We sell furniture to people who have a kitchen counter or a small home bar, and we want an adjustable bar stool in bicycle style.
It will be a middle-priced piece, bought for its looks but used every day.

1. It must read as a bicycle from across the room.
2. The top of the unoccupied seat must adjust from 660 mm, for a 920 mm counter, to at least 760 mm, for a 1,050 mm bar. Settings must be 10 mm apart or finer, made without tools. The seat must not come off at the top of its travel.
3. The seat must turn right round when the user wants that, and be held from turning when not. Holding it must take no more than a 50 N push by hand.
4. It must carry a 100 kg person sitting up to 80 mm off centre, at full height, without bending for good or sinking.
5. It needs a footrest for each foot, with its top 250 to 310 mm above the floor. Either one must take that person's full weight, anywhere on it, as they climb on.
6. The seat is round and padded, at least 350 mm across, with no hard edge under the thighs. It must wipe clean.
7. It must stand within a 540 mm square, on floors up to 5 mm out of level, without marking them.
8. It must weigh no more than 12 kg, so that one person can move it.
9. It is for dry indoor use over ten years, with the height changed several times a day.
10. We expect to sell 2,000 a year. Cost matters, but not ahead of steadiness and finish.
11. The maker is a metal furniture works with turning, milling, sawing, laser cutting, presswork, tube and wire bending, welding, powder coating, woodworking and upholstery. Outside suppliers offer castings, forgings, plastic mouldings, foam, gas springs, plating and standard hardware.

## Design

**What the loads ask for**

A 100 kg sitter is 981 N. I rate and size the seat for 1,110 N, or 113 kg, at 100 mm off centre, which is 111 N·m at the top of whatever carries the seat. For a footrest I take 1,000 N. I also allow for 150 N on the locking handle, because somebody will heave on it.

**Where the bicycle goes**

The easy layout is a plain central column with bicycle parts hung round it. It would probably be lighter, but the column would run through everything that is meant to be seen. Instead I make the wheels carry the load. One spoked wheel lies flat as the base and a second stands upright on it as the column. A fork braces the upright wheel sideways, and the pedals are the footrests. Nothing of the bicycle turns.

The footrest height then sizes the upright wheel. The base spokes' tops are 35 mm above the floor, and the rim clears them by 1.5 mm. With a rim 476 mm across, the wheel's centre is at 274.5 mm. A 14 mm crank leaving the hub level puts the footrest's highest point at 281.5 mm.

The base ring is 483 mm across, of 22 x 1.5 tube. Its four feet are on the diagonals because of the pedals, whose middles are 110 mm to the side and 110 mm fore or aft. With diagonal feet the tipping line is 163 mm out, and a pedal's outer edge lies 6 mm inside it. With feet at the front, back and sides, a pedal's corner would lie 48 mm beyond.

**Raising, holding and locking the seat**

A pinned telescopic tube with 10 mm steps and an 8 mm pin leaves 2 mm webs between its holes. A gas spring sets height well, but needs a separate brake against turning. A screw gives any height, and a nut run down on it locks the seat too. The price is that an unlocked seat rises or falls 4 mm per turn.

Bending governs the screw. An ordinary 22 x 5 trapezoidal thread has a 16.5 mm core, and 111 N·m over 441 mm³ is 252 MPa. I choose a stub thread, 22 mm with 4 mm pitch and a 19.1 mm core, in S355. The weakest section is the 19 mm run-out neck: 111,000 / 673 + 1,110 / 284 = 169 MPa, against a yield of 345 in bar this thick. The lead angle is atan(4 / (π x 20.8)) = 3.5 degrees. Greased steel has a friction angle of roughly 6 degrees or more, so the seat doesn't wind itself down.

The bush holds 36 mm of thread, all engaged at full height, with a 61 mm plain guide above it. From the thread's middle to the guide's top is 86 mm, so a leaning sitter gives 111 / 0.086 = 1,290 N of side force. The guide bore is 22.225 mm, a 7/8 inch reamer's size.

A heavy washer on the spindle's tip meets the bush at the top of the travel. At the bottom, the lock nut is caught between the flange on the bush and the seat's boss. That gives 106.3 mm of stroke.

Two arms put the handle's balls 124 mm from the axis, so 40 N on one ball gives 5 N·m. I estimate about 1,200 N of clamping force from that. The flange stays dry for grip, while the thread is greased.

**Keeping weld heat away from the thread**

The rim has to be welded to the head tube, and a bead over the bush would pull its thread out of round. So the rim is welded to a separate sleeve, which is then drilled out to 30 mm. The bush's 29.7 mm stem slides in and is welded only at the sleeve's two ends. The thread starts 5 mm in from the lower end and stops 32 mm short of the upper one. The upper bead and the fork's, higher up, lie round the guide, which is reamed after welding.

**The frame**

The rim is 25 x 1.5 tube in S355. If it carried the sitter with no help from spokes or fork, the weight would give it 1,110 x 225.5 / π = 79,700 N·mm and the leaning half of 111,000, so it would see 135,200 / 614 = 220 MPa. The fork arms are 14 mm S355 rod, with their axes about 120 mm apart at the widest. Flat stays, 25 x 4, run from hub to base. Under each pedal's middle a post of 16 x 1.5 tube in S355 stands on a diagonal base spoke, 75 mm inside a foot. With 1,000 N on a pedal's corner, 51 mm from the post's axis, the post sees at most 51,000 / 227 + 1,000 / 68 = 239 MPa. The foot then carries up to 940 N, which gives the spoke 940 x 75 / 431 = 164 MPa.

With 1,000 N on a pedal's outer bar, 42 mm beyond the post's axis, a 12 mm crank would see 42,000 / 170 = 247 MPa. The crank is 14 mm rod, for 42,000 / 269 = 156 MPa. A load on a pedal's corner is harsher for the pedal. I estimate 27 N·m in its rod beside the crank. Rod of 8.5 mm would see 27,000 / 60 = 450 MPa and yield, so it is 10 mm, for 27,000 / 98 = 275 MPa.

**The seat**

The spindle's 21.53 mm shank is pressed 22 mm deep into a 21.5 mm boss, so the leaning moment goes through the fit and not through the weld on top. A head plate and four 40 x 6.35 straps in S355 carry the board. If one strap took the whole off-centre load, 55 mm outside the plate, it would see 61,000 / 269 = 227 MPa. A 12 mm plywood board carries moulded foam, which also wraps the board's edge. The coated-fabric cover has no seam.

**Making 2,000 a year**

This volume pays for jigs and simple tools, but hardly for castings. The hoops are rolled, at radii of nine tube diameters or more. Cranks and fork arms are CNC-bent rod, the cranks forged flat at one end and the fork arms at both, and the pedals are bent on a wire bender. Only 13.5 mm of a crank is straight at the hub's end, so it is bent over-long and sawn back there. Base spokes, posts and rim blocks are sawn, then notched for the round piece they meet; the wheel's spokes are sawn square. Flange and head plate are laser cut; the straps are cropped from strip of their own width. Spindle, bush, hub, boss and balls are turned from bar. The lock nut starts as hexagon bar. Frame, handle and seat carrier are MIG welded and powder coated separately, with threads masked.

I buy the moulded foam, levelling glides, stop washer and screw, seat screws and washers, tee nuts and staples.

**Order of assembly**

1. Weld the flat base.
2. Weld hub, spokes, rim and sleeve; drill the sleeve; weld in bush and flange.
3. Add cranks, fork, pedals, posts and stays, and weld the wheel to the base.
4. Press and weld boss to spindle; add plate, straps and band. Weld the handle.
5. Ream the guide, tap the foot nuts, and coat.
6. Build the cushion: tee nuts, foam, cover, dust cloth.
7. Run the lock nut on the spindle, screw the spindle into the bush, and fit the stop washer, with thread locker on its screw, since the bush drags the washer the loosening way.
8. Screw on cushion and feet.

**Check against the brief**

1. Bicycle look: the layout aims at it, but it isn't shown until buyers have judged a stool from across a room.
2. Height: met as drawn, from 657.5 to 763.8 mm. Flange, nut and carrier stack up above the guide, so with a 48 mm sleeve, and the bush 25 mm higher, the seat would stop at 682.5 mm. Taking 25 mm off the guide would cure that too, but raise its side force to about 1,820 N, and I keep the guide. Instead the sleeve is 73 mm long and reaches down inside the wheel. Foam and welds vary, and there are 2.5 mm to spare at the bottom and 3.8 mm at the top, so both ends have to be measured on the first stools, and the foam's thickness corrected to suit. Stepless setting and the top stop are met.
3. Turning: a full turn takes 4 mm of height, so near a stop, and thus at 660 and 760 mm, the seat turns right round only one way. The buyer must say whether that will do; if not, it needs a separate swivel. The push isn't shown yet: whether the lock, set with 40 N, holds against a fidgeting sitter is to be tested. If even 50 N lets it slip, nut and flange need a wider friction face. At the lowest setting the balls are 13 mm under the straps, so the handle is worked with fingertips from below. If they can't push 40 N there, the balls must hang lower.
4. Sitter: at 3.5 degrees of lead I expect no sinking, to be tested with a worn, greased thread. The spindle has a reserve of two, the straps one and a half. The fork's forged flats, at an estimated 135 MPa, and the frame's welds are to be tested.
5. Footrests: height met, with tops at 279.5 to 281.5 mm. Full weight anywhere is met by the sums for a load straight down, but not yet proven for climbing on. A pedal's outer edge, at 110 + 42 + 5 = 157 mm, lies inside the tipping line. With the middles 181 mm out, 1,000 N on the outer bar would give 60 N·m, against 114 N x 0.163 m = 18.6 N·m from the empty stool, and tip it. Strength on an edge bar and at a corner is to be tested. With 981 N on a pedal's corner, the foot beside it carries up to 981 x 307/326 = 924 N. That would leave a 100 kg glide hardly any reserve, so the glides are rated for 150 kg, and need a test too. The 6 mm to spare is little: with full weight on the outer edge, a sideways push of (5.9 + 18.6) / 0.28 = 88 N at pedal height still tips the stool. A climber can easily push harder, so the feet must move out or the pedals in, and the mass be worked out again. Climbing on must then be tested before release, and until then these are footrests for a seated user only.
6. Seat: size and cleaning met, 394 mm across with a wipeable cover. The board's square top edge has only 16 mm of foam over it, so it must be rounded, then tried under the thighs.
7. Floor: met. The ring, 483 mm across, also contains the pedals. The feet unscrew 7 mm with full thread engagement, and their bases are plastic.
8. Mass: too close to call, at an estimated 11.6 kg, or 11.8 kg with paint and weld beads, to be confirmed on the scales. If it's over 12 kg, the seat's band must be thinner. Posts, wheel spokes and rim are all tube of 1.5 mm wall. Solid 14 mm posts, solid spokes and a 2.5 mm rim would add about 0.3 + 0.25 + 0.7 = 1.25 kg and miss the limit.
9. Ten years: to be tested, fatigue above all.
10. Cost: not costed.

The handle arms also have little reserve: 150 N x 108 mm / 50.3 mm³ = 322 MPa, beside a weld and against a yield of 355. They must go up to 10 mm, for 165 MPa.

Please don't release the stool before feet or pedals have moved and climbing on has been tested, because someone could fall.

design.py (build123d, millimetres) builds the pieces and their assembly, and ends with product, the parts list, where each made piece names the folder of its shop programs. Its other words: bodies: what moves as one, the first standing still; joins: how the copies of a body hold; joints: a tree, each at 0 in the pose drawn; after: joints that move first; holds_by: the pair that keeps a setting, or hand, or load; stops: copies that meet at the end of a range; order: each copy with the way it comes from, and how far; show: about six seconds of the product at work; seat: steadied by a rider; carries: the load of its use; yearly: how many are made in a year; spec: the ratings, loads, sizes and flows of such a product; turn: leaves its place by turning.

FILE: design.py
"""Adjustable bar stool in bicycle style: a welded steel frame, a screw spindle with a lock handle, an upholstered seat."""
from itertools import zip_longest
from math import asin, cos, degrees, radians, sin, sqrt, tan

from build123d import *


STEEL, STRONG_STEEL, STUD_STEEL = "mild steel S235", "structural steel S355", "cold-heading steel C10C"
FRAME_PAINT = "#3c3c40 paint"

# Feet
FOOT_D, FOOT_H, FOOT_M, FOOT_STUD = 32, 6, 8, 15  # glide with an M8 stud
FOOT_NUT_D, FOOT_NUT_H, FOOT_NUT_L = 14, 8, 11  # round nut, coped to the ring: height under the ring, and as sawn
FOOT_HOLE = 9  # lets the stud into the ring
FOOT_ANGLES = (45, 135, 225, 315)

# Base
RING_OD, RING_D, RING_WALL = 483, 22, 1.5
RING_R = (RING_OD - RING_D) / 2
RING_Z = FOOT_H + FOOT_NUT_H + RING_D / 2
SPOKES = 8  # in the base and in the wheel
SPOKE_ANGLES = [360 / SPOKES * k for k in range(SPOKES)]
BASE_SPOKE_W, BASE_SPOKE_H, BASE_SPOKE_WALL, BASE_SPOKE_CORNER = 10, 20, 2, 2
BASE_TOP = RING_Z + BASE_SPOKE_H / 2
BEAD, ROOT_GAP = 3, 0.3  # room for a fillet weld, and play for fitting up
BASE_HUB_D, BASE_HUB_WALL, BASE_HUB_H = 40, 5, 29  # leaves a bead's width between the spokes; its top cradles the rim
BASE_HUB_Z = BASE_TOP - BASE_SPOKE_H - BEAD
BASE_SPOKE_START = BASE_HUB_D / 2 + ROOT_GAP / 2
COPE_X = RING_R - ROOT_GAP / 2  # centre of the spoke's cope
COPE_TIP = RING_R - FOOT_NUT_D / 2 - ROOT_GAP

# Wheel
RIM_OD, RIM_D, RIM_WALL = 476, 25, 1.5
RIM_R = (RIM_OD - RIM_D) / 2
RIM_GAP = 1.5  # the rim clears the base spokes' beads
HUB_Z = BASE_TOP + RIM_GAP + RIM_OD / 2
CRADLE_Z = HUB_Z - RIM_R - BASE_HUB_Z + 0.25  # the rim has curved up so far at the hub's wall
BLOCK_D, BLOCK_H, BLOCK_ANGLE = 14, 20, 20  # steadies the rim on a base spoke, so far round from its lowest point
BLOCK_Y = RIM_OD / 2 * sin(radians(BLOCK_ANGLE))
BLOCK_COPE = Pos(0, -BLOCK_Y, HUB_Z - BASE_TOP) * Rot(X=BLOCK_ANGLE) * Pos(Z=-RIM_R) * Rot(X=90)
HUB_D, HUB_L, HUB_BORE = 44, 14, 14.2  # spokes in its edge; fork, cranks and stays on its faces
SOCKET_D = 8.2  # for spokes and handle arms
SPOKE_D, SPOKE_WALL, SPOKE_SOCKET, SPOKE_SEAT = 8, 1.5, 8, 6  # the spokes slide in their sockets to meet the rim
SPOKE_START = HUB_D / 2 - SPOKE_SEAT
SPOKE_L = RIM_R - RIM_D / 2 - SPOKE_START - 0.1
VENT_D = 3  # lets welding gas out of the rim
VENT_PLACE = Pos(0, RIM_R, RIM_D / 2)  # in one side wall at the back, at hub height, where the rim bends least

# Cranks, pedals and posts
FLAT_T, FLAT_W, FLAT_RUN = 0.4, 1.96, 1.2  # a rod's forged end, in diameters: thickness, width, and run back to round
CRANK_D, CRANK_BEND_R, CRANK_ANGLE, CRANK_FLAT = 14, 30, 90, 3
CRANK_START = 0.5  # from the wheel's plane, inside the hub
CRANK_TURN = 14  # where the first bend begins
PEDAL_X, PEDAL_Y = 110, 110  # over a diagonal base spoke, with the outer edge inside the tipping line
PEDAL_L, PEDAL_W, PEDAL_D, PEDAL_BEND_R = 84, 76, 10, 15  # on the rod's centre line
CRANK_THROW = (PEDAL_Y - 2 * CRANK_BEND_R * (1 - cos(radians(CRANK_ANGLE)))) / sin(radians(CRANK_ANGLE))
CRANK_LEVEL = CRANK_TURN + 2 * CRANK_BEND_R * sin(radians(CRANK_ANGLE)) + CRANK_THROW * cos(radians(CRANK_ANGLE))
CRANK_FEEDS = (CRANK_TURN - CRANK_START, CRANK_THROW, PEDAL_X + (PEDAL_L - PEDAL_D) / 2 - CRANK_LEVEL)
CRANK_BENDS = (-CRANK_ANGLE, CRANK_ANGLE)
POST_D, POST_WALL, POST_XY = 16, 1.5, PEDAL_X  # under the pedal's middle
SADDLE_D, SADDLE_DEPTH = 14.7, 4.5  # the post's seat for the crank
POST_L = HUB_Z - CRANK_D / 2 + SADDLE_DEPTH - BASE_TOP
POST_TURN = degrees(asin(max(CRANK_LEVEL - POST_XY, 0) / CRANK_BEND_R))  # none where the crank runs straight


def crank_flank(x, offset):
    """How far the crank's flank lies from the pedal's middle, at x in its outer bend."""
    return CRANK_BEND_R - sqrt((CRANK_BEND_R + offset) ** 2 - (CRANK_LEVEL - x) ** 2)


PEDAL_ENDS = (crank_flank(PEDAL_X - (PEDAL_L + PEDAL_D) / 2, -CRANK_D / 2), crank_flank(PEDAL_X - (PEDAL_L - PEDAL_D) / 2, CRANK_D / 2))
PEDAL_SIDE, PEDAL_END = PEDAL_L - 2 * PEDAL_BEND_R, PEDAL_W - 2 * PEDAL_BEND_R
PEDAL_FEEDS = (PEDAL_END / 2 - PEDAL_ENDS[0], PEDAL_SIDE, PEDAL_END, PEDAL_SIDE, PEDAL_END / 2 + PEDAL_ENDS[1])
PEDAL_BENDS = (-90,) * 4

# Hub stays
STAY_W, STAY_T, STAY_BEND_R = 25, 4, 7
STAY_FOOT, STAY_WAIST, STAY_HEAD, STAY_WAIST_Z = 63, 47, 60, 152  # from the wheel's plane, and the kink's height
STAY_POINTS = [(BASE_HUB_D / 2 + BEAD, BASE_TOP + STAY_T / 2), (STAY_FOOT, BASE_TOP + STAY_T / 2), (STAY_WAIST, STAY_WAIST_Z),
               (STAY_HEAD, HUB_Z - (CRANK_D + STAY_T) / 2), (HUB_L / 2, HUB_Z - (CRANK_D + STAY_T) / 2)]

# Head tube: the sleeve takes the rim's welds, and the bush goes in afterwards, so that no seam lies over its thread
SLEEVE_D, SLEEVE_L, SLEEVE_Z = 34, 73, 457
SLEEVE_WALL, SLEEVE_BORE = 2.5, 30  # the tube as sawn, and its bore as drilled out once the rim is welded on
BUSH_D, BUSH_Z, FLANGE_Z = 31, 455, 564
STEM_D, STEM_L = SLEEVE_BORE - ROOT_GAP, SLEEVE_Z + SLEEVE_L - BUSH_Z  # the bush's part in the sleeve
FLANGE_D, FLANGE_T, FLANGE_HOLE = 50, 2.66, 25  # 12 gauge sheet
PILOT_D, PILOT_L = FLANGE_HOLE - ROOT_GAP, 2  # centres the flange
BUSH_L = FLANGE_Z + PILOT_L - BUSH_Z
RELIEF_D, RELIEF_L, BUSH_THREAD = 23, 7, 36  # the thread lies between two reliefs
GUIDE_D = 22.225  # above them a 7/8 inch reamed bore steadies the spindle

# Fork: solid rod with forged ends
FORK_D, FORK_BEND_R, FORK_FLAT = 14, 70, 2
FORK_LEAN, FORK_BEND, FORK_LOWER = 16, 54, 174
FORK_X = HUB_L / 2 + FLAT_T * FORK_D / 2 * cos(radians(FORK_LEAN))  # its foot lies against the hub's face and stands on the crank
FORK_Z = HUB_Z + CRANK_D / 2 + FLAT_T * FORK_D / 2 * sin(radians(FORK_LEAN))
FORK_BACK = radians(FORK_BEND - FORK_LEAN)
FORK_KNEE = FORK_X + FORK_LOWER * sin(radians(FORK_LEAN)) + FORK_BEND_R * (cos(FORK_BACK) - cos(radians(FORK_LEAN)))
FORK_TIP = 12  # from the bush's axis, before the tip is coped
FORK_FEEDS = (FORK_LOWER, (FORK_KNEE - FORK_TIP) / sin(FORK_BACK))
FORK_PLACE = Pos(FORK_X, 0, FORK_Z) * Rot(X=90) * Rot(Z=90 - FORK_LEAN)

# Screw: Tr22 x 4 with the stub profile of DIN 380, right-handed; its thick core bears a sitter off centre
THREAD_D, PITCH, FLANK = 22, 4, 15
SCREW_ROOT, NUT_BORE, NUT_ROOT = 19.1, 19.6, 22.5
SCREW_GROOVE, NUT_GROOVE = 1.75, 1.55  # width at the root; the flank play comes off the screw
LIFT = 4  # travel left above this setting
TIP_Z, SHANK_Z = BUSH_Z - LIFT, 236  # the tip above the floor, and the shank above the tip
NECK_D, NECK_L, NECK_R = 19, 7, 2  # the thread's rounded run-out
SHANK_D, SHANK_L, SHANK_LEAD = 21.53, 22, 1  # pressed into the head boss, which takes the seat's moment
SPIGOT_D, SPIGOT_L = 13.8, 7  # stands proud of the boss for its fillet weld
STOP_M, STOP_SCREW_L, STOP_DRILL, STOP_DEPTH, STOP_TAPPED, CENTRE_D = 10, 20, 8.5, 26, 20, 11.5
STOP_WASHER = (10.5, 28, 4)  # DIN 6340 M10
EDGE = 0.5

# Lock handle
NUT_AF, NUT_H, NUT_Z, NUT_TURN = 32, 18, 596, 90
NUT_FACE, NUT_CLEAR = 31, 38  # diameters between which the corners are chamfered
NUT_CHAMFER = (NUT_CLEAR - NUT_FACE) / 2 * tan(radians(30))
LOCK_OVER = 0.4  # the nut's thread is cut so much larger, for the shrinkage of the arms' welds
LOCK_BORE, LOCK_ROOT, LOCK_MOUTH = NUT_BORE + LOCK_OVER, NUT_ROOT + LOCK_OVER, 23.5
MOUTH_DEPTH = (LOCK_MOUTH - LOCK_BORE) / 2 * tan(radians(30))
ARM_D, BALL_D, BALL_X, THROAT_D, THROAT_ANGLE = 8, 16, 124, 10, 30
THROAT_Z = (THROAT_D * cos(radians(THROAT_ANGLE)) - BALL_D) / 2 / sin(radians(THROAT_ANGLE))
ARM_SOCKET = 2.5  # depth in the nut
ARM_START = NUT_AF / 2 - ARM_SOCKET
ARM_L = BALL_X - ARM_START

# Seat carrier
BOSS_Z = TIP_Z + SHANK_Z
BOSS_D, BOSS_L, BOSS_BORE, BOSS_HOLE, COLLAR_D, COLLAR_H = 34, 26, 21.5, 14, 42, 4  # welded above and below the head plate
HEAD_Z = BOSS_Z + COLLAR_H
HEAD_D, HEAD_T, HEAD_HOLE = 90, 7.94, BOSS_D + 0.5  # 5/16 inch plate
BAND_OD, BAND_H, BAND_T = 324, 20, 3
STRAP_W, STRAP_T, STRAP_START = 40, 6.35, 22  # 1/4 inch strip
STRAP_END = sqrt((BAND_OD / 2 - BAND_T) ** 2 - (STRAP_W / 2) ** 2)
SEAT_TURN = 10
STUDS, STUD_D, STUD_H, STUD_SHANK, STUD_HOLE = 8, 12, 4.5, 6, 6.2
STUD_ANGLES = [360 / STUDS * (k + 0.5) for k in range(STUDS)]
SEAT_SCREWS, SEAT_SCREW_R, SEAT_M, SEAT_SCREW_L, SEAT_HOLE = 4, 110, 6, 20, 8  # the holes take up the weldment's tolerance
SEAT_WASHER = (6.4, 18, 1.6)  # ISO 7093 M6
SEAT_Z = HEAD_Z + HEAD_T + STRAP_T

# Cushion
SEAT_D, CROWN_D, COVER_T = 394, 140, 1
FOAM_D, FOAM_H, FOAM_ROUND = SEAT_D - 2 * COVER_T, 41, 8
WRAP_D = 328  # the cover's inner edge under the board
CLOTH_D, CLOTH_T = 368, 0.5  # hides the cover's edge and its staples
BOARD_D, BOARD_T, BOARD_ROUND = 372, 12, 3  # the foam's skirt pads its edge
BOARD_HOLE, AIR_HOLE_R, CENTRE_HOLE = 8, 70, 44  # for the tee nuts, to let the foam breathe, and for the boss
BOARD_Z = SEAT_Z + CLOTH_T
COVER_STAPLES, COVER_STAPLE_R, CLOTH_STAPLES, CLOTH_STAPLE_R = 32, 172, 24, 178
STAPLE_CROWN, STAPLE_LEG, STAPLE_T, STAPLE_W = 12.8, 8, 0.65, 0.95  # type 80/8
REBATE_D, REBATE_H = 326, COVER_T + STAPLE_T  # takes the cover's edge and its staples, so that the cloth lies flat
SKIRT_H = BOARD_T - REBATE_H
TEE_H, TEE_FLANGE, TEE_T, TEE_BARREL, TEE_PRONG, TEE_PRONG_W = 9, 19, 1.3, 7.7, 6, 4  # M6 x 9 tee nut

UP = (Align.CENTER, Align.CENTER, Align.MIN)
DOWN = (Align.CENTER, Align.CENTER, Align.MAX)


def centre_line(feeds, bends, radius):
    """Straights and bends in the XY plane, from the origin along +X."""
    point, heading = Vector(0, 0), Vector(1, 0)
    with BuildLine(mode=Mode.PRIVATE) as line:
        for feed, bend in zip_longest(feeds, bends):
            point = Line(point, point + heading * feed) @ 1
            if bend:
                arc = JernArc(point, heading, radius, bend)
                point, heading = arc @ 1, arc % 1
    return line.wire()


def tube_section(d, wall):
    with BuildSketch(mode=Mode.PRIVATE) as section:
        Circle(d / 2)
        Circle(d / 2 - wall, mode=Mode.SUBTRACT)
    return section.sketch


def straight_tube(d, wall, length):
    with BuildPart() as tube:
        with BuildSketch():
            add(tube_section(d, wall))
        extrude(amount=length)
    return tube.part


def forged_end(d, flat):
    """A rod's end hammered flat: round at z = 0, thin across x at the tip."""
    with BuildPart() as end:
        with BuildSketch():
            RectangleRounded(d + 0.02, d + 0.02, d / 2)
        with BuildSketch(Plane.XY.offset(FLAT_RUN * d)):
            RectangleRounded(FLAT_T * d, FLAT_W * d, 0.3)
        loft()
        extrude(end.faces().sort_by(Axis.Z)[-1], amount=flat)
    return end.part


def thread_groove(root_d, open_d, root_w, length, phase=0):
    """The turns of a trapezoidal groove along z; it crosses +X at the height phase."""
    open_w = root_w + abs(open_d - root_d) * tan(radians(FLANK))
    with BuildPart() as turn:
        with BuildSketch(Plane.XZ):
            Polygon((root_d / 2, -root_w / 2), (open_d / 2, -open_w / 2), (open_d / 2, open_w / 2), (root_d / 2, root_w / 2), align=None)
        sweep(path=Helix(PITCH, PITCH, root_d / 2, mode=Mode.PRIVATE), is_frenet=True)
    return [Pos(Z=phase % PITCH + k * PITCH) * turn.part for k in range(-2, int(length / PITCH) + 1)]


def drilled_socket(depth):
    """A blind hole from z = 0 down, with the drill's point."""
    with BuildPart() as hole:
        with BuildSketch(Plane.XZ):
            Polygon((0, 0), (SOCKET_D / 2, 0), (SOCKET_D / 2, -depth), (0, -depth - SOCKET_D / 2 / tan(radians(59))), align=None)
        revolve()
    return hole.part


def nut_phase(z, turn=0):
    """Where the groove of a nut that stands at z, turned so far, crosses its own +X: on the spindle's crest."""
    return (TIP_Z - z + PITCH * (0.5 + turn / 360)) % PITCH


def make_base_ring():
    with BuildPart() as ring:
        with BuildSketch(Plane.XZ):
            with Locations((RING_R, 0)):
                add(tube_section(RING_D, RING_WALL), rotation=270)  # the tube's seam lies underneath
        revolve()
        with PolarLocations(RING_R, len(FOOT_ANGLES), FOOT_ANGLES[0]):
            Cylinder(FOOT_HOLE / 2, RING_D, align=DOWN, mode=Mode.SUBTRACT)
    return ring.part


def make_base_spoke():
    with BuildPart() as spoke:
        with BuildSketch(Plane.YZ.offset(BASE_SPOKE_START)):
            RectangleRounded(BASE_SPOKE_W, BASE_SPOKE_H, BASE_SPOKE_CORNER)
            Rectangle(BASE_SPOKE_W - 2 * BASE_SPOKE_WALL, BASE_SPOKE_H - 2 * BASE_SPOKE_WALL, mode=Mode.SUBTRACT)
        extrude(amount=COPE_TIP - BASE_SPOKE_START)
        with Locations((COPE_X, 0, 0)):
            Cylinder(RING_D / 2, 2 * BASE_SPOKE_W, rotation=(90, 0, 0), mode=Mode.SUBTRACT)
    return spoke.part


def make_base_hub():
    with BuildPart() as hub:
        add(straight_tube(BASE_HUB_D, BASE_HUB_WALL, BASE_HUB_H))
        with Locations((0, 0, CRADLE_Z)):
            Cylinder(RIM_D / 2, 2 * BASE_HUB_D, rotation=(90, 0, 0), mode=Mode.SUBTRACT)
    return hub.part


def make_rim():
    """Lies in XY, open toward +X for the sleeve."""
    with BuildPart() as rim:
        with BuildSketch(Plane.XZ):
            with Locations((RIM_R, 0)):
                add(tube_section(RIM_D, RIM_WALL))
        revolve()
        with Locations((RIM_R, 0, 0)):
            Cylinder(SLEEVE_D / 2, 2 * RIM_D, rotation=(0, 90, 0), mode=Mode.SUBTRACT)
        with Locations(VENT_PLACE):
            Cylinder(VENT_D / 2, 4 * RIM_WALL, mode=Mode.SUBTRACT)
    return rim.part


def make_rim_block():
    with BuildPart() as block:
        Cylinder(BLOCK_D / 2, BLOCK_H, align=UP)
        with Locations(BLOCK_COPE):
            Cylinder(RIM_D / 2, 3 * BLOCK_D, mode=Mode.SUBTRACT)
    return block.part


def radial_places(angles, r, z=0):
    """Places round the z axis, each with its own z pointing outward."""
    return [Rot(Z=angle) * Pos(r, 0, z) * Rot(Y=90) for angle in angles]


SPOKE_SOCKETS = radial_places([angle + 180 / SPOKES for angle in SPOKE_ANGLES], HUB_D / 2)
BALL_SOCKET = Pos(Z=THROAT_Z) * Rot(X=180)
STUD_PLACES = radial_places(STUD_ANGLES, BAND_OD / 2)


def make_hub():
    with BuildPart() as hub:
        Cylinder(HUB_D / 2, HUB_L)
        chamfer(hub.edges().filter_by(GeomType.CIRCLE), EDGE)
        Hole(HUB_BORE / 2)
        with Locations(*SPOKE_SOCKETS):
            add(drilled_socket(SPOKE_SOCKET), mode=Mode.SUBTRACT)
    return hub.part


def make_wheel_spoke():
    return straight_tube(SPOKE_D, SPOKE_WALL, SPOKE_L)


def make_crank():
    forged = FLAT_RUN * CRANK_D + CRANK_FLAT
    path = centre_line((*CRANK_FEEDS[:-1], CRANK_FEEDS[-1] - forged), CRANK_BENDS, CRANK_BEND_R)
    with BuildPart() as crank:
        with BuildSketch(Plane.YZ):
            Circle(CRANK_D / 2)
        sweep(path=path)
        with Locations(Plane(path @ 1, x_dir=(0, 0, 1), z_dir=path % 1)):
            add(forged_end(CRANK_D, CRANK_FLAT))
    return crank.part


def make_pedal():
    path = centre_line(PEDAL_FEEDS, PEDAL_BENDS, PEDAL_BEND_R)
    with BuildPart() as pedal:
        with BuildSketch(Plane.YZ):
            Circle(PEDAL_D / 2)
        sweep(path=path)
    return pedal.part


def make_post():
    with BuildPart() as post:
        add(straight_tube(POST_D, POST_WALL, POST_L))
        with Locations((0, 0, POST_L - SADDLE_DEPTH + SADDLE_D / 2)):
            Cylinder(SADDLE_D / 2, 2 * POST_D, rotation=(0, 90, 0), mode=Mode.SUBTRACT)
    return post.part


def make_stay():
    with BuildPart() as stay:
        with BuildLine(Plane.XZ) as path:
            FilletPolyline(*STAY_POINTS, radius=STAY_BEND_R)
        with BuildSketch(Plane.YZ.shift_origin((0, 0, STAY_POINTS[0][1])).offset(STAY_POINTS[0][0])):
            Rectangle(STAY_W, STAY_T)
        sweep(path=path.wire())
    return stay.part


def make_fork_arm():
    forged = FLAT_RUN * FORK_D + FORK_FLAT
    path = Pos(X=forged) * centre_line([feed - forged for feed in FORK_FEEDS], [FORK_BEND], FORK_BEND_R)
    with BuildPart() as arm:
        with BuildSketch(Plane.YZ.offset(forged)):
            Circle(FORK_D / 2)
        sweep(path=path)
        for point, way in ((path @ 0, -(path % 0)), (path @ 1, path % 1)):
            with Locations(Plane(point, x_dir=way.cross(Vector(0, 0, 1)), z_dir=way)):
                add(forged_end(FORK_D, FORK_FLAT))
        with Locations(FORK_PLACE.inverse() * Pos(Z=BUSH_Z)):
            Cylinder(BUSH_D / 2, BUSH_L, align=UP, mode=Mode.SUBTRACT)
    return arm.part

def make_bush():
    thread_end, shoulder = RELIEF_L + BUSH_THREAD, BUSH_L - PILOT_L
    with BuildPart() as bush:
        add(straight_tube(STEM_D, (STEM_D - NUT_BORE) / 2, thread_end))
        chamfer(bush.edges().group_by(Axis.Z)[0].sort_by(SortBy.RADIUS)[-1], EDGE)
        add(thread_groove(NUT_ROOT, NUT_BORE - 1, NUT_GROOVE, thread_end, nut_phase(BUSH_Z)), mode=Mode.SUBTRACT)
        Cylinder(RELIEF_D / 2, RELIEF_L, align=UP, mode=Mode.SUBTRACT)
        with BuildSketch(Plane.XZ):  # upper relief, guide and pilot
            Polygon((RELIEF_D / 2, thread_end), (STEM_D / 2, thread_end), (STEM_D / 2, STEM_L), (BUSH_D / 2, STEM_L), (BUSH_D / 2, shoulder),
                    (PILOT_D / 2, shoulder), (PILOT_D / 2, BUSH_L), (GUIDE_D / 2, BUSH_L), (GUIDE_D / 2, thread_end + RELIEF_L),
                    (RELIEF_D / 2, thread_end + RELIEF_L), align=None)
        revolve()
    return bush.part


def make_sleeve():
    return straight_tube(SLEEVE_D, (SLEEVE_D - SLEEVE_BORE) / 2, SLEEVE_L)


def make_flange():
    with BuildPart() as flange:
        Cylinder(FLANGE_D / 2, FLANGE_T, align=UP)
        Hole(FLANGE_HOLE / 2)
    return flange.part

def make_spindle():
    neck, shoulder = SHANK_Z - NECK_L / 2, SHANK_Z + SHANK_L
    with BuildPart() as spindle:
        Cylinder(THREAD_D / 2, neck, align=UP)
        chamfer(spindle.edges().sort_by(Axis.Z)[0], (THREAD_D - NECK_D) / 2)
        with BuildSketch(Plane.XZ):  # tapped hole for the stop screw, with its centre
            Polygon((0, 0), (CENTRE_D / 2, 0), (STOP_M / 2, (CENTRE_D - STOP_M) / 2 / tan(radians(30))), (STOP_M / 2, STOP_TAPPED),
                    (STOP_DRILL / 2, STOP_TAPPED), (STOP_DRILL / 2, STOP_DEPTH), (0, STOP_DEPTH + STOP_DRILL / 2 / tan(radians(59))), align=None)
        revolve(mode=Mode.SUBTRACT)
        add(thread_groove(SCREW_ROOT, THREAD_D + 1, SCREW_GROOVE, neck), mode=Mode.SUBTRACT)
        with BuildSketch(Plane.XZ):  # shank with its lead-in, and spigot
            Polygon((0, neck), (SHANK_D / 2, neck), (SHANK_D / 2, shoulder - SHANK_LEAD), (SHANK_D / 2 - EDGE, shoulder), (SPIGOT_D / 2, shoulder),
                    (SPIGOT_D / 2, shoulder + SPIGOT_L), (0, shoulder + SPIGOT_L), align=None)
        revolve()
        with BuildSketch(Plane.XZ):
            with Locations((NECK_D / 2 + NECK_R, neck)):
                SlotOverall(NECK_L, 2 * NECK_R, rotation=90)
        revolve(mode=Mode.SUBTRACT)
    return spindle.part


def make_lock_nut():
    with BuildPart() as nut:
        with BuildSketch():
            RegularPolygon(NUT_AF / 2, 6, major_radius=False)
        extrude(amount=NUT_H)
        with BuildSketch(Plane.XZ):  # the bore, with 30 degree chamfers at its mouths and on the corners
            Polygon((LOCK_MOUTH / 2, 0), (NUT_FACE / 2, 0), (NUT_CLEAR / 2, NUT_CHAMFER), (NUT_CLEAR / 2, NUT_H - NUT_CHAMFER), (NUT_FACE / 2, NUT_H),
                    (LOCK_MOUTH / 2, NUT_H), (LOCK_BORE / 2, NUT_H - MOUTH_DEPTH), (LOCK_BORE / 2, MOUTH_DEPTH), align=None)
        revolve(mode=Mode.INTERSECT)
        with Locations(*radial_places((90, 270), NUT_AF / 2, NUT_H / 2)):
            Cylinder(SOCKET_D / 2, ARM_SOCKET, align=DOWN, mode=Mode.SUBTRACT)
        add(thread_groove(LOCK_ROOT, LOCK_BORE - 1, NUT_GROOVE, NUT_H, nut_phase(NUT_Z, NUT_TURN)), mode=Mode.SUBTRACT)
    return nut.part


def make_handle_arm():
    with BuildPart() as arm:
        Cylinder(ARM_D / 2, ARM_L, align=UP)
    return arm.part


def make_ball():
    """A ball about the origin, with a throat toward -Z that takes the arm."""
    with BuildPart() as ball:
        with BuildSketch(Plane.XZ):
            with BuildLine():
                crown = CenterArc((0, 0), BALL_D / 2, -THROAT_ANGLE, 90 + THROAT_ANGLE)
                Polyline(crown @ 0, (THROAT_D / 2, THROAT_Z), (0, THROAT_Z), crown @ 1)
            make_face()
        revolve()
        with Locations(BALL_SOCKET):
            add(drilled_socket(-THROAT_Z), mode=Mode.SUBTRACT)
    return ball.part


def make_head_boss():
    with BuildPart() as boss:
        Cylinder(BOSS_D / 2, BOSS_L, align=UP)
        chamfer(boss.edges().sort_by(Axis.Z)[-1], EDGE)
        Cylinder(COLLAR_D / 2, COLLAR_H, align=UP)
        Cylinder(BOSS_BORE / 2, SHANK_L, align=UP, mode=Mode.SUBTRACT)
        chamfer(boss.edges().group_by(Axis.Z)[0], EDGE)
        Hole(BOSS_HOLE / 2)
    return boss.part


def make_head_plate():
    with BuildPart() as plate:
        Cylinder(HEAD_D / 2, HEAD_T, align=UP)
        Hole(HEAD_HOLE / 2)
    return plate.part


def make_strap():
    with BuildPart() as strap:
        with BuildSketch(Plane.YZ.offset(STRAP_START)):
            Rectangle(STRAP_W, STRAP_T)
        extrude(amount=STRAP_END - STRAP_START)
        with Locations((SEAT_SCREW_R, 0)):
            Hole(SEAT_HOLE / 2)
    return strap.part


def make_band():
    with BuildPart() as band:
        with BuildSketch():
            add(tube_section(BAND_OD, BAND_T))
        extrude(amount=BAND_H / 2, both=True)
        with Locations(*STUD_PLACES):
            Cylinder(STUD_HOLE / 2, 4 * BAND_T, mode=Mode.SUBTRACT)
    return band.part


def make_stud():
    with BuildPart() as stud:
        with BuildSketch(Plane.XZ):
            with BuildLine():
                dome = TangentArc((0, STUD_H), (STUD_D / 2, EDGE), tangent=(1, 0))
                Polyline(dome @ 1, (STUD_D / 2, 0), (STUD_SHANK / 2, 0), (STUD_SHANK / 2, -BAND_T), (0, -BAND_T), dome @ 0)
            make_face()
        revolve()
    return stud.part


def make_board():
    with BuildPart() as board:
        Cylinder(BOARD_D / 2, BOARD_T, align=UP)
        add(straight_tube(BOARD_D, (BOARD_D - REBATE_D) / 2, REBATE_H), mode=Mode.SUBTRACT)
        fillet(board.edges().filter_by(GeomType.CIRCLE).group_by(Axis.Z)[1].sort_by(SortBy.RADIUS)[-1], BOARD_ROUND)
        Hole(CENTRE_HOLE / 2)
        with PolarLocations(SEAT_SCREW_R, SEAT_SCREWS):
            Hole(BOARD_HOLE / 2)
        with PolarLocations(AIR_HOLE_R, SEAT_SCREWS, 180 / SEAT_SCREWS):
            Hole(BOARD_HOLE / 2)
    return board.part


def cushion(grow):
    """The foam's dome from z = 0 up, on its skirt below, all grown by grow."""
    r = FOAM_D / 2 + grow
    with BuildPart() as body:
        with BuildSketch(Plane.XZ) as profile:
            with Locations((CROWN_D / 2, 0)):
                Ellipse(r - CROWN_D / 2, FOAM_H + grow)
            Rectangle(CROWN_D / 2, FOAM_H + grow, align=Align.MIN)
            Rectangle(2 * r, 2 * FOAM_H, align=Align.MIN, mode=Mode.INTERSECT)
            Rectangle(r, SKIRT_H + grow, align=(Align.MIN, Align.MAX))
            fillet(profile.vertices().group_by(Axis.Y)[0].sort_by(Axis.X)[-1], FOAM_ROUND + grow)
        revolve()
    return body.part


def make_foam():
    with BuildPart() as foam:
        add(cushion(0))
        Cylinder(BOARD_D / 2, BOARD_T, align=DOWN, mode=Mode.SUBTRACT)
    return foam.part


def make_cover():
    with BuildPart() as cover:
        add(cushion(COVER_T))
        add(cushion(0), mode=Mode.SUBTRACT)
        Cylinder(WRAP_D / 2, 2 * BOARD_T, align=DOWN, mode=Mode.SUBTRACT)
    return cover.part


def make_dust_cloth():
    with BuildPart() as cloth:
        Cylinder(CLOTH_D / 2, CLOTH_T, align=UP)
        Hole(CENTRE_HOLE / 2)
        with PolarLocations(SEAT_SCREW_R, SEAT_SCREWS):
            Hole(BOARD_HOLE / 2)
    return cloth.part


def make_foot():
    with BuildPart() as foot:
        Cylinder(FOOT_D / 2, FOOT_H, align=DOWN)
        fillet(foot.edges().filter_by(GeomType.CIRCLE), 1.5)
        Cylinder(FOOT_M / 2, FOOT_STUD, align=UP)
    return foot.part


def make_foot_nut():
    with BuildPart() as nut:
        Cylinder(FOOT_NUT_D / 2, FOOT_NUT_L, align=UP)
        with Locations((0, 0, FOOT_NUT_H + RING_D / 2)):
            Cylinder(RING_D / 2, 2 * FOOT_NUT_D, rotation=(90, 0, 0), mode=Mode.SUBTRACT)
        Hole(FOOT_M / 2)
    return nut.part


def make_washer(bore, d, t):
    return straight_tube(d, (d - bore) / 2, t)


def make_button_screw(m, length, key):
    """ISO 7380."""
    with BuildPart() as screw:
        with BuildSketch(Plane.XZ):
            with BuildLine():
                dome = RadiusArc((0.35 * m, 0.55 * m), (0.875 * m, 0.08 * m), m)
                Polyline(dome @ 1, (0.875 * m, 0), (m / 2, 0), (m / 2, -length), (0, -length), (0, 0.55 * m), dome @ 0)
            make_face()
        revolve()
        with BuildSketch(Plane.XY.offset(0.55 * m)):
            RegularPolygon(key / 2, 6, major_radius=False)
        extrude(amount=-0.35 * m, mode=Mode.SUBTRACT)
    return screw.part


def make_tee_nut():
    r = TEE_FLANGE / 2
    with BuildPart() as gap:  # where a prong was cut out of the flange
        with BuildSketch():
            Polygon((r - TEE_PRONG_W, 0), (r + 1.5, 0), (r, TEE_PRONG), align=None)
        extrude(amount=TEE_T)
    with BuildPart() as prong:
        with BuildSketch(Plane.XZ):
            Polygon((r - TEE_PRONG_W, TEE_T), (r - 0.3, TEE_T), (r - 0.3, 0), (r - 0.8, -TEE_PRONG), (r - TEE_PRONG_W, 0), align=None)
        extrude(amount=TEE_T)
    with BuildPart() as nut:
        Cylinder(r, TEE_T, align=UP)
        Cylinder(TEE_BARREL / 2, TEE_H - TEE_T, align=DOWN)
        with PolarLocations(0, 4):
            add(gap.part, mode=Mode.SUBTRACT)
            add(prong.part)
        Hole(SEAT_M / 2)
    return nut.part


def make_staple():
    with BuildPart() as staple:
        with BuildSketch(Plane.XZ):
            with Locations((0, STAPLE_T)):
                Rectangle(STAPLE_CROWN, STAPLE_LEG, align=(Align.CENTER, Align.MAX))
            Rectangle(STAPLE_CROWN - 2 * STAPLE_T, STAPLE_LEG, align=(Align.CENTER, Align.MAX), mode=Mode.SUBTRACT)
        extrude(amount=STAPLE_W / 2, both=True)
    return staple.part


if __name__ == "__main__":
    sides = [Rot(Z=0), Rot(Z=180)]
    feet = [Rot(Z=angle) * Pos(RING_R, 0, FOOT_H) for angle in FOOT_ANGLES]
    hub, handle, seat, flip = Pos(Z=HUB_Z), Pos(Z=NUT_Z + NUT_H / 2), Rot(Z=SEAT_TURN), Rot(X=180)
    straps = [seat * Rot(Z=360 / SEAT_SCREWS * k) for k in range(SEAT_SCREWS)]
    band = seat * Pos(Z=SEAT_Z - BAND_H / 2)
    staples = [Rot(Z=360 / count * k) * Pos(0, r, z) * flip for count, r, z in (
        (COVER_STAPLES, COVER_STAPLE_R, BOARD_Z + STAPLE_T), (CLOTH_STAPLES, CLOTH_STAPLE_R, SEAT_Z)) for k in range(count)]
    foot, foot_nut, base_spoke, wheel_spoke = make_foot(), make_foot_nut(), make_base_spoke(), make_wheel_spoke()
    crank, pedal, post, stay, fork_arm = make_crank(), make_pedal(), make_post(), make_stay(), make_fork_arm()
    arm, ball, strap, stud, tee_nut, staple = make_handle_arm(), make_ball(), make_strap(), make_stud(), make_tee_nut(), make_staple()
    seat_washer, seat_screw = make_washer(*SEAT_WASHER), make_button_screw(SEAT_M, SEAT_SCREW_L, 4)
    rim_block = make_rim_block()
    assembly = Compound(children=[
        Pos(Z=RING_Z) * make_base_ring(),  # Base ring-1
        *[Rot(Z=angle) * Pos(Z=RING_Z) * base_spoke for angle in SPOKE_ANGLES],  # Base spoke
        Pos(Z=BASE_HUB_Z) * make_base_hub(),  # Base hub-1
        *[place * foot_nut for place in feet],  # Foot nut
        *[place * foot for place in feet],  # Foot
        hub * Rot(Y=-90) * make_rim(),  # Rim-1
        *[side * Pos(0, BLOCK_Y, BASE_TOP) * rim_block for side in sides],  # Rim block
        hub * Rot(Y=90) * make_hub(),  # Hub-1
        *[hub * Rot(X=angle + 180 / SPOKES) * Pos(Z=SPOKE_START) * wheel_spoke for angle in SPOKE_ANGLES],  # Wheel spoke
        *[side * hub * Pos(X=CRANK_START) * crank for side in sides],  # Crank
        *[side * hub * Pos(PEDAL_X - PEDAL_L / 2, PEDAL_ENDS[0] - PEDAL_Y) * Rot(Z=90) * pedal for side in sides],  # Pedal
        *[side * Pos(POST_XY, -POST_XY, BASE_TOP) * Rot(Z=-POST_TURN) * post for side in sides],  # Post
        *[side * stay for side in sides],  # Stay
        *[side * FORK_PLACE * fork_arm for side in sides],  # Fork arm
        Pos(Z=BUSH_Z) * make_bush(),  # Bush-1
        Pos(Z=SLEEVE_Z) * make_sleeve(),  # Sleeve-1
        Pos(Z=FLANGE_Z) * make_flange(),  # Flange-1
        Pos(Z=TIP_Z) * make_spindle(),  # Spindle-1
        Pos(Z=TIP_Z) * flip * make_washer(*STOP_WASHER),  # Stop washer-1
        Pos(Z=TIP_Z - STOP_WASHER[2]) * flip * make_button_screw(STOP_M, STOP_SCREW_L, 6),  # Stop screw-1
        Pos(Z=NUT_Z) * Rot(Z=NUT_TURN) * make_lock_nut(),  # Lock nut-1
        *[side * handle * Pos(X=ARM_START) * Rot(Y=90) * arm for side in sides],  # Handle arm
        *[side * handle * Pos(X=BALL_X) * Rot(Y=90) * ball for side in sides],  # Ball
        Pos(Z=BOSS_Z) * make_head_boss(),  # Head boss-1
        Pos(Z=HEAD_Z) * make_head_plate(),  # Head plate-1
        *[place * Pos(Z=SEAT_Z - STRAP_T / 2) * strap for place in straps],  # Strap
        band * make_band(),  # Band-1
        *[band * place * stud for place in STUD_PLACES],  # Stud
        seat * Pos(Z=SEAT_Z) * make_dust_cloth(),  # Dust cloth-1
        seat * Pos(Z=BOARD_Z) * make_board(),  # Board-1
        *[place * Pos(SEAT_SCREW_R, 0, BOARD_Z + BOARD_T) * tee_nut for place in straps],  # Tee nut
        Pos(Z=BOARD_Z + BOARD_T) * make_foam(),  # Foam-1
        Pos(Z=BOARD_Z + BOARD_T) * make_cover(),  # Cover-1
        *[place * staple for place in staples],  # Staple
        *[place * Pos(SEAT_SCREW_R, 0, SEAT_Z - STRAP_T) * flip * seat_washer for place in straps],  # Seat washer
        *[place * Pos(SEAT_SCREW_R, 0, SEAT_Z - STRAP_T - SEAT_WASHER[2]) * flip * seat_screw for place in straps],  # Seat screw
    ])


def copies(name, count):
    return [f"{name}-{k + 1}" for k in range(count)]


def made(name, material=STEEL, finish=FRAME_PAINT):
    return {name: {"folder": name.lower().replace(" ", "_"), "material": material, "finish": finish}}


def welds(*pairs):
    return [[a, b, "weld"] for a, b in pairs]  # MIG, beads not drawn


def put(names, way, travel):
    return {"put": [names] if isinstance(names, str) else names, "from": list(way), "travel": travel}


def outward(angle, r=1, z=0):
    return [r * cos(radians(angle)), r * sin(radians(angle)), z]


def screwed(name, way, travel):
    return put(name, way, travel) | {"lead": PITCH, "at": [0, 0, 0]}


ABOVE, BELOW, RIGHT, LEFT = (0, 0, 1), (0, 0, -1), (1, 0, 0), (-1, 0, 0)
UNDER_BUSH = [[0, 0, -25], [0, 35, 0], [300, 0, 0]]  # in between fork and spokes, then up
SITTER = 1110  # N, the rated 113 kg
PER_MM = 360 / PITCH
NUT_DOWN, NUT_UP = NUT_Z - FLANGE_Z - FLANGE_T, BOSS_Z - NUT_Z - NUT_H
LOCKED, RUN_UP, LOWEST, HIGHEST = -NUT_DOWN * PER_MM, NUT_UP * PER_MM, -(NUT_DOWN + NUT_UP) * PER_MM, LIFT * PER_MM
STAPLES = copies("Staple", COVER_STAPLES + CLOTH_STAPLES)
HANDLE = ["Lock nut-1", *copies("Handle arm", 2), *copies("Ball", 2)]
SEAT = ["Spindle-1", "Stop washer-1", "Stop screw-1", "Head boss-1", "Head plate-1", *copies("Strap", SEAT_SCREWS), "Band-1", *copies("Stud", STUDS),
        "Dust cloth-1", "Board-1", "Foam-1", "Cover-1", *STAPLES,
        *copies("Tee nut", SEAT_SCREWS), *copies("Seat washer", SEAT_SCREWS), *copies("Seat screw", SEAT_SCREWS)]

product = {
    "name": "Adjustable bicycle-style bar stool",
    "yearly": 2000,
    "pieces": {
        **made("Base ring"), **made("Band"),  # each hoop is butt welded shut and drawn seamless
        **made("Base spoke", STRONG_STEEL), **made("Base hub"), **made("Rim", STRONG_STEEL), **made("Hub"), **made("Wheel spoke"),
        **made("Crank", STRONG_STEEL), **made("Pedal", STRONG_STEEL), **made("Post", STRONG_STEEL), **made("Rim block"), **made("Foot nut"),
        **made("Stay", STRONG_STEEL), **made("Fork arm", STRONG_STEEL), **made("Sleeve"), **made("Flange"),
        **made("Bush"), **made("Lock nut"),  # threads and guide are greased; the flange and the nut's face stay dry
        **made("Handle arm", STRONG_STEEL), **made("Ball"), **made("Spindle", STRONG_STEEL, "blackened steel"), **made("Head boss", STRONG_STEEL),
        **made("Head plate", STRONG_STEEL), **made("Strap", STRONG_STEEL), **made("Stud", STUD_STEEL),
        **made("Board", "plywood", "plywood"), **made("Foam", "foam", "#e8e0c0 foam"), **made("Dust cloth", "fabric", "black fabric"),
        **made("Cover", "fabric", "#6b4034 leather"),  # leather-look coated fabric; its pleats under the board are drawn flat
        # Foot: a steel stud moulded into a PA6 base, drawn as one body
        "Foot": {"bought": "levelling glide M8 x 15, base 32, 150 kg", "material": "PA6", "finish": "black plastic", "grams": 14,
                 "threads": [{"male": True, "d": FOOT_M, "pitch": 1.25, "from": [0, 0, 0], "to": [0, 0, FOOT_STUD]}]},
        "Stop washer": {"bought": "heavy washer DIN 6340 M10, 28 x 4, hardened 350 HV", "material": "steel C45", "finish": "blackened steel", "grams": 16.6},
        "Stop screw": {"bought": f"ISO7380 M{STOP_M}x{STOP_SCREW_L}"},
        "Seat washer": {"bought": "large or penny washer ISO7093 M6, 18 x 1.6, zinc steel", "material": "mild steel", "finish": "zinc steel", "grams": 2.8},
        "Seat screw": {"bought": f"ISO7380 M{SEAT_M}x{SEAT_SCREW_L}"},
        # Tee nut: its prongs cut their own slits in the board and keep it from turning; no join says so
        "Tee nut": {"bought": "tee nut M6 x 9, four prongs, steel", "material": "mild steel", "finish": "zinc steel", "grams": 3.8,
                    "threads": [{"male": False, "d": SEAT_M, "pitch": 1, "from": [0, 0, TEE_T - TEE_H], "to": [0, 0, TEE_T]}]},
        "Staple": {"bought": "staple 80/8, crown 12.8 x leg 8, upholstery", "material": "zinc steel", "finish": "zinc steel", "grams": 0.13},
    },
    "bodies": {"frame": ["Base ring-1"], "seat": SEAT, "handle": HANDLE},

    "joins": [
        *welds(*[(spoke, other) for spoke in copies("Base spoke", SPOKES) for other in ("Base ring-1", "Base hub-1")]),
        *welds(*[(nut, "Base ring-1") for nut in copies("Foot nut", len(FOOT_ANGLES))]),  # one bead with the lower edge of the spoke beside it
        *welds(*[(spoke, other) for spoke in copies("Wheel spoke", SPOKES) for other in ("Rim-1", "Hub-1")]),
        *welds(("Rim-1", "Base hub-1"), ("Rim-1", "Rim block-1"), ("Rim-1", "Rim block-2"), ("Rim block-1", "Base spoke-3"), ("Rim block-2", "Base spoke-7")),
        *welds(("Rim-1", "Sleeve-1"), ("Sleeve-1", "Bush-1"), ("Bush-1", "Flange-1")),  # the bush at both ends of the sleeve, with its bore plugged
        *welds(("Post-1", "Base spoke-8"), ("Post-2", "Base spoke-4"), ("Stay-1", "Base spoke-1"), ("Stay-2", "Base spoke-5")),
        # Crank, stay and fork arm are tacked on each face of the hub, then one bead runs round all three.
        *welds(*[(f"{name}-{k}", "Hub-1") for name in ("Crank", "Stay", "Fork arm") for k in (1, 2)]),
        *welds(*[(f"{name}-{k}", f"Crank-{k}") for name in ("Pedal", "Post", "Stay", "Fork arm") for k in (1, 2)]),
        *welds(*[(f"{name}-{k}", other) for k in (1, 2) for name, other in (("Fork arm", "Bush-1"), ("Handle arm", "Lock nut-1"), ("Ball", f"Handle arm-{k}"))]),
        ["Spindle-1", "Head boss-1", "press"],
        *welds(("Spindle-1", "Head boss-1"), ("Head boss-1", "Head plate-1")),
        *welds(*[(strap, other) for strap in copies("Strap", SEAT_SCREWS) for other in ("Head plate-1", "Band-1")]),
        *welds(*[(stud, "Band-1") for stud in copies("Stud", STUDS)]),  # plug welds from inside the band
        ["Foam-1", "Board-1", "glue"],
        ["Stop screw-1", "Spindle-1", "glue"],  # high-strength thread locker: the bush drags the washer the loosening way
        *[[screw, nut, "glue"] for screw, nut in zip(copies("Seat screw", SEAT_SCREWS), copies("Tee nut", SEAT_SCREWS))],  # medium thread locker
    ],
    "joints": [
        # Both threads lock themselves at 3.5 degrees of lead; run down on the flange, the nut also stops the swivel.
        {"name": "height", "type": "screw", "on": "frame", "moves": "seat", "at": [0, 0, BUSH_Z], "axis": ABOVE, "pitch": PITCH,
         "range": [LOWEST, HIGHEST], "after": {"lock": RUN_UP}, "holds_by": ["Lock nut-1", "Flange-1"]},
        {"name": "lock", "type": "screw", "on": "seat", "moves": "handle", "at": [0, 0, NUT_Z], "axis": ABOVE, "pitch": PITCH, "range": [LOCKED, RUN_UP]},
    ],
    "stops": [
        {"joint": "height", "at": HIGHEST, "between": ["Stop washer-1", "Bush-1"]},
        {"joint": "height", "at": LOWEST, "between": ["Lock nut-1", "Flange-1"]},
        {"joint": "lock", "at": LOCKED, "between": ["Lock nut-1", "Flange-1"]},
        {"joint": "lock", "at": RUN_UP, "between": ["Lock nut-1", "Head boss-1"]},
    ],

    "order": [
        # Frame, handle and carrier are each powder coated after their last weld, before they are screwed together
        put("Base ring-1", ABOVE, 30),
        *[put(spoke, ABOVE, 40) | {"turn": {"at": outward(angle, COPE_X, RING_Z), "axis": outward(angle + 90), "angle": 90}}  # swung down about its cope
          for spoke, angle in zip(copies("Base spoke", SPOKES), SPOKE_ANGLES)],
        put("Base hub-1", ABOVE, 30),
        put(copies("Foot nut", len(FOOT_ANGLES)), BELOW, 20), put(copies("Rim block", 2), ABOVE, 30),
        {"group": "wheel", "steps": [
            put("Hub-1", RIGHT, 40),
            *[put(spoke, Vector(ABOVE).rotate(Axis.X, angle + 180 / SPOKES), 20) for spoke, angle in zip(copies("Wheel spoke", SPOKES), SPOKE_ANGLES)],
            put("Rim-1", RIGHT, 40), put("Sleeve-1", ABOVE, 85),  # welded, left to cool, and the sleeve drilled out in the wheel's jig
            put("Bush-1", ABOVE, 85), put("Flange-1", ABOVE, 30),
            put("Crank-1", RIGHT, 30), put("Crank-2", LEFT, 30), put("Fork arm-1", RIGHT, 40), put("Fork arm-2", LEFT, 40),
            put(copies("Pedal", 2), ABOVE, 30), put(copies("Post", 2), BELOW, 30), put("Stay-1", RIGHT, 30), put("Stay-2", LEFT, 30)]},
        put("@wheel", ABOVE, 40),
        {"group": "handle", "steps": [
            put("Lock nut-1", ABOVE, 30), put("Handle arm-1", RIGHT, 20), put("Handle arm-2", LEFT, 20), put("Ball-1", RIGHT, 20), put("Ball-2", LEFT, 20)]},
        {"group": "carrier", "steps": [
            put("Spindle-1", ABOVE, 30), put("Head boss-1", ABOVE, 40), put("Head plate-1", ABOVE, 40),
            put(copies("Strap", SEAT_SCREWS), ABOVE, 30), put("Band-1", ABOVE, 40),
            *[put(stud, outward(SEAT_TURN + angle), 15) for stud, angle in zip(copies("Stud", STUDS), STUD_ANGLES)],
            screwed("@handle", BELOW, NUT_Z + NUT_H - TIP_Z + PITCH)]},
        screwed("@carrier", ABOVE, FLANGE_Z + FLANGE_T - TIP_Z + PITCH),
        {"put": ["Stop washer-1"], "path": UNDER_BUSH}, {"put": ["Stop screw-1"], "path": UNDER_BUSH},
        {"group": "cushion", "steps": [
            put("Board-1", ABOVE, 30), put(copies("Tee nut", SEAT_SCREWS), ABOVE, 20), put("Foam-1", ABOVE, 30),
            put("Cover-1", ABOVE, 80),  # pulled over the pad and folded under the board by hand
            put(STAPLES[:COVER_STAPLES], BELOW, 20), put("Dust cloth-1", BELOW, 20), put(STAPLES[COVER_STAPLES:], BELOW, 20)]},
        put("@cushion", ABOVE, 30),
        put(copies("Seat washer", SEAT_SCREWS), BELOW, 20), put(copies("Seat screw", SEAT_SCREWS), BELOW, 45),
        put(copies("Foot", len(FOOT_ANGLES)), BELOW, 25),
    ],
    "show": [
        {"move": {"lock": RUN_UP}, "seconds": 1.5},
        {"move": {"height": -60 * PER_MM}, "seconds": 2},
        {"move": {"height": 0}, "seconds": 1.5},
        {"move": {"lock": LOCKED}, "seconds": 1.5},
    ],
    "carries": [{"on": ["Cover-1"], "newtons": SITTER}],
    "spec": {"size": [RING_OD, RING_OD, 764], "loads": [
        {"on": "Board-1", "newtons": SITTER, "way": BELOW, "at": [100, 0, BOARD_Z + BOARD_T]},  # sitting off centre
        {"on": "Pedal-1", "newtons": 1000, "way": BELOW},
        {"on": "Ball-1", "newtons": 150, "way": [0, -1, 0]}]},  # a hand's full force
}
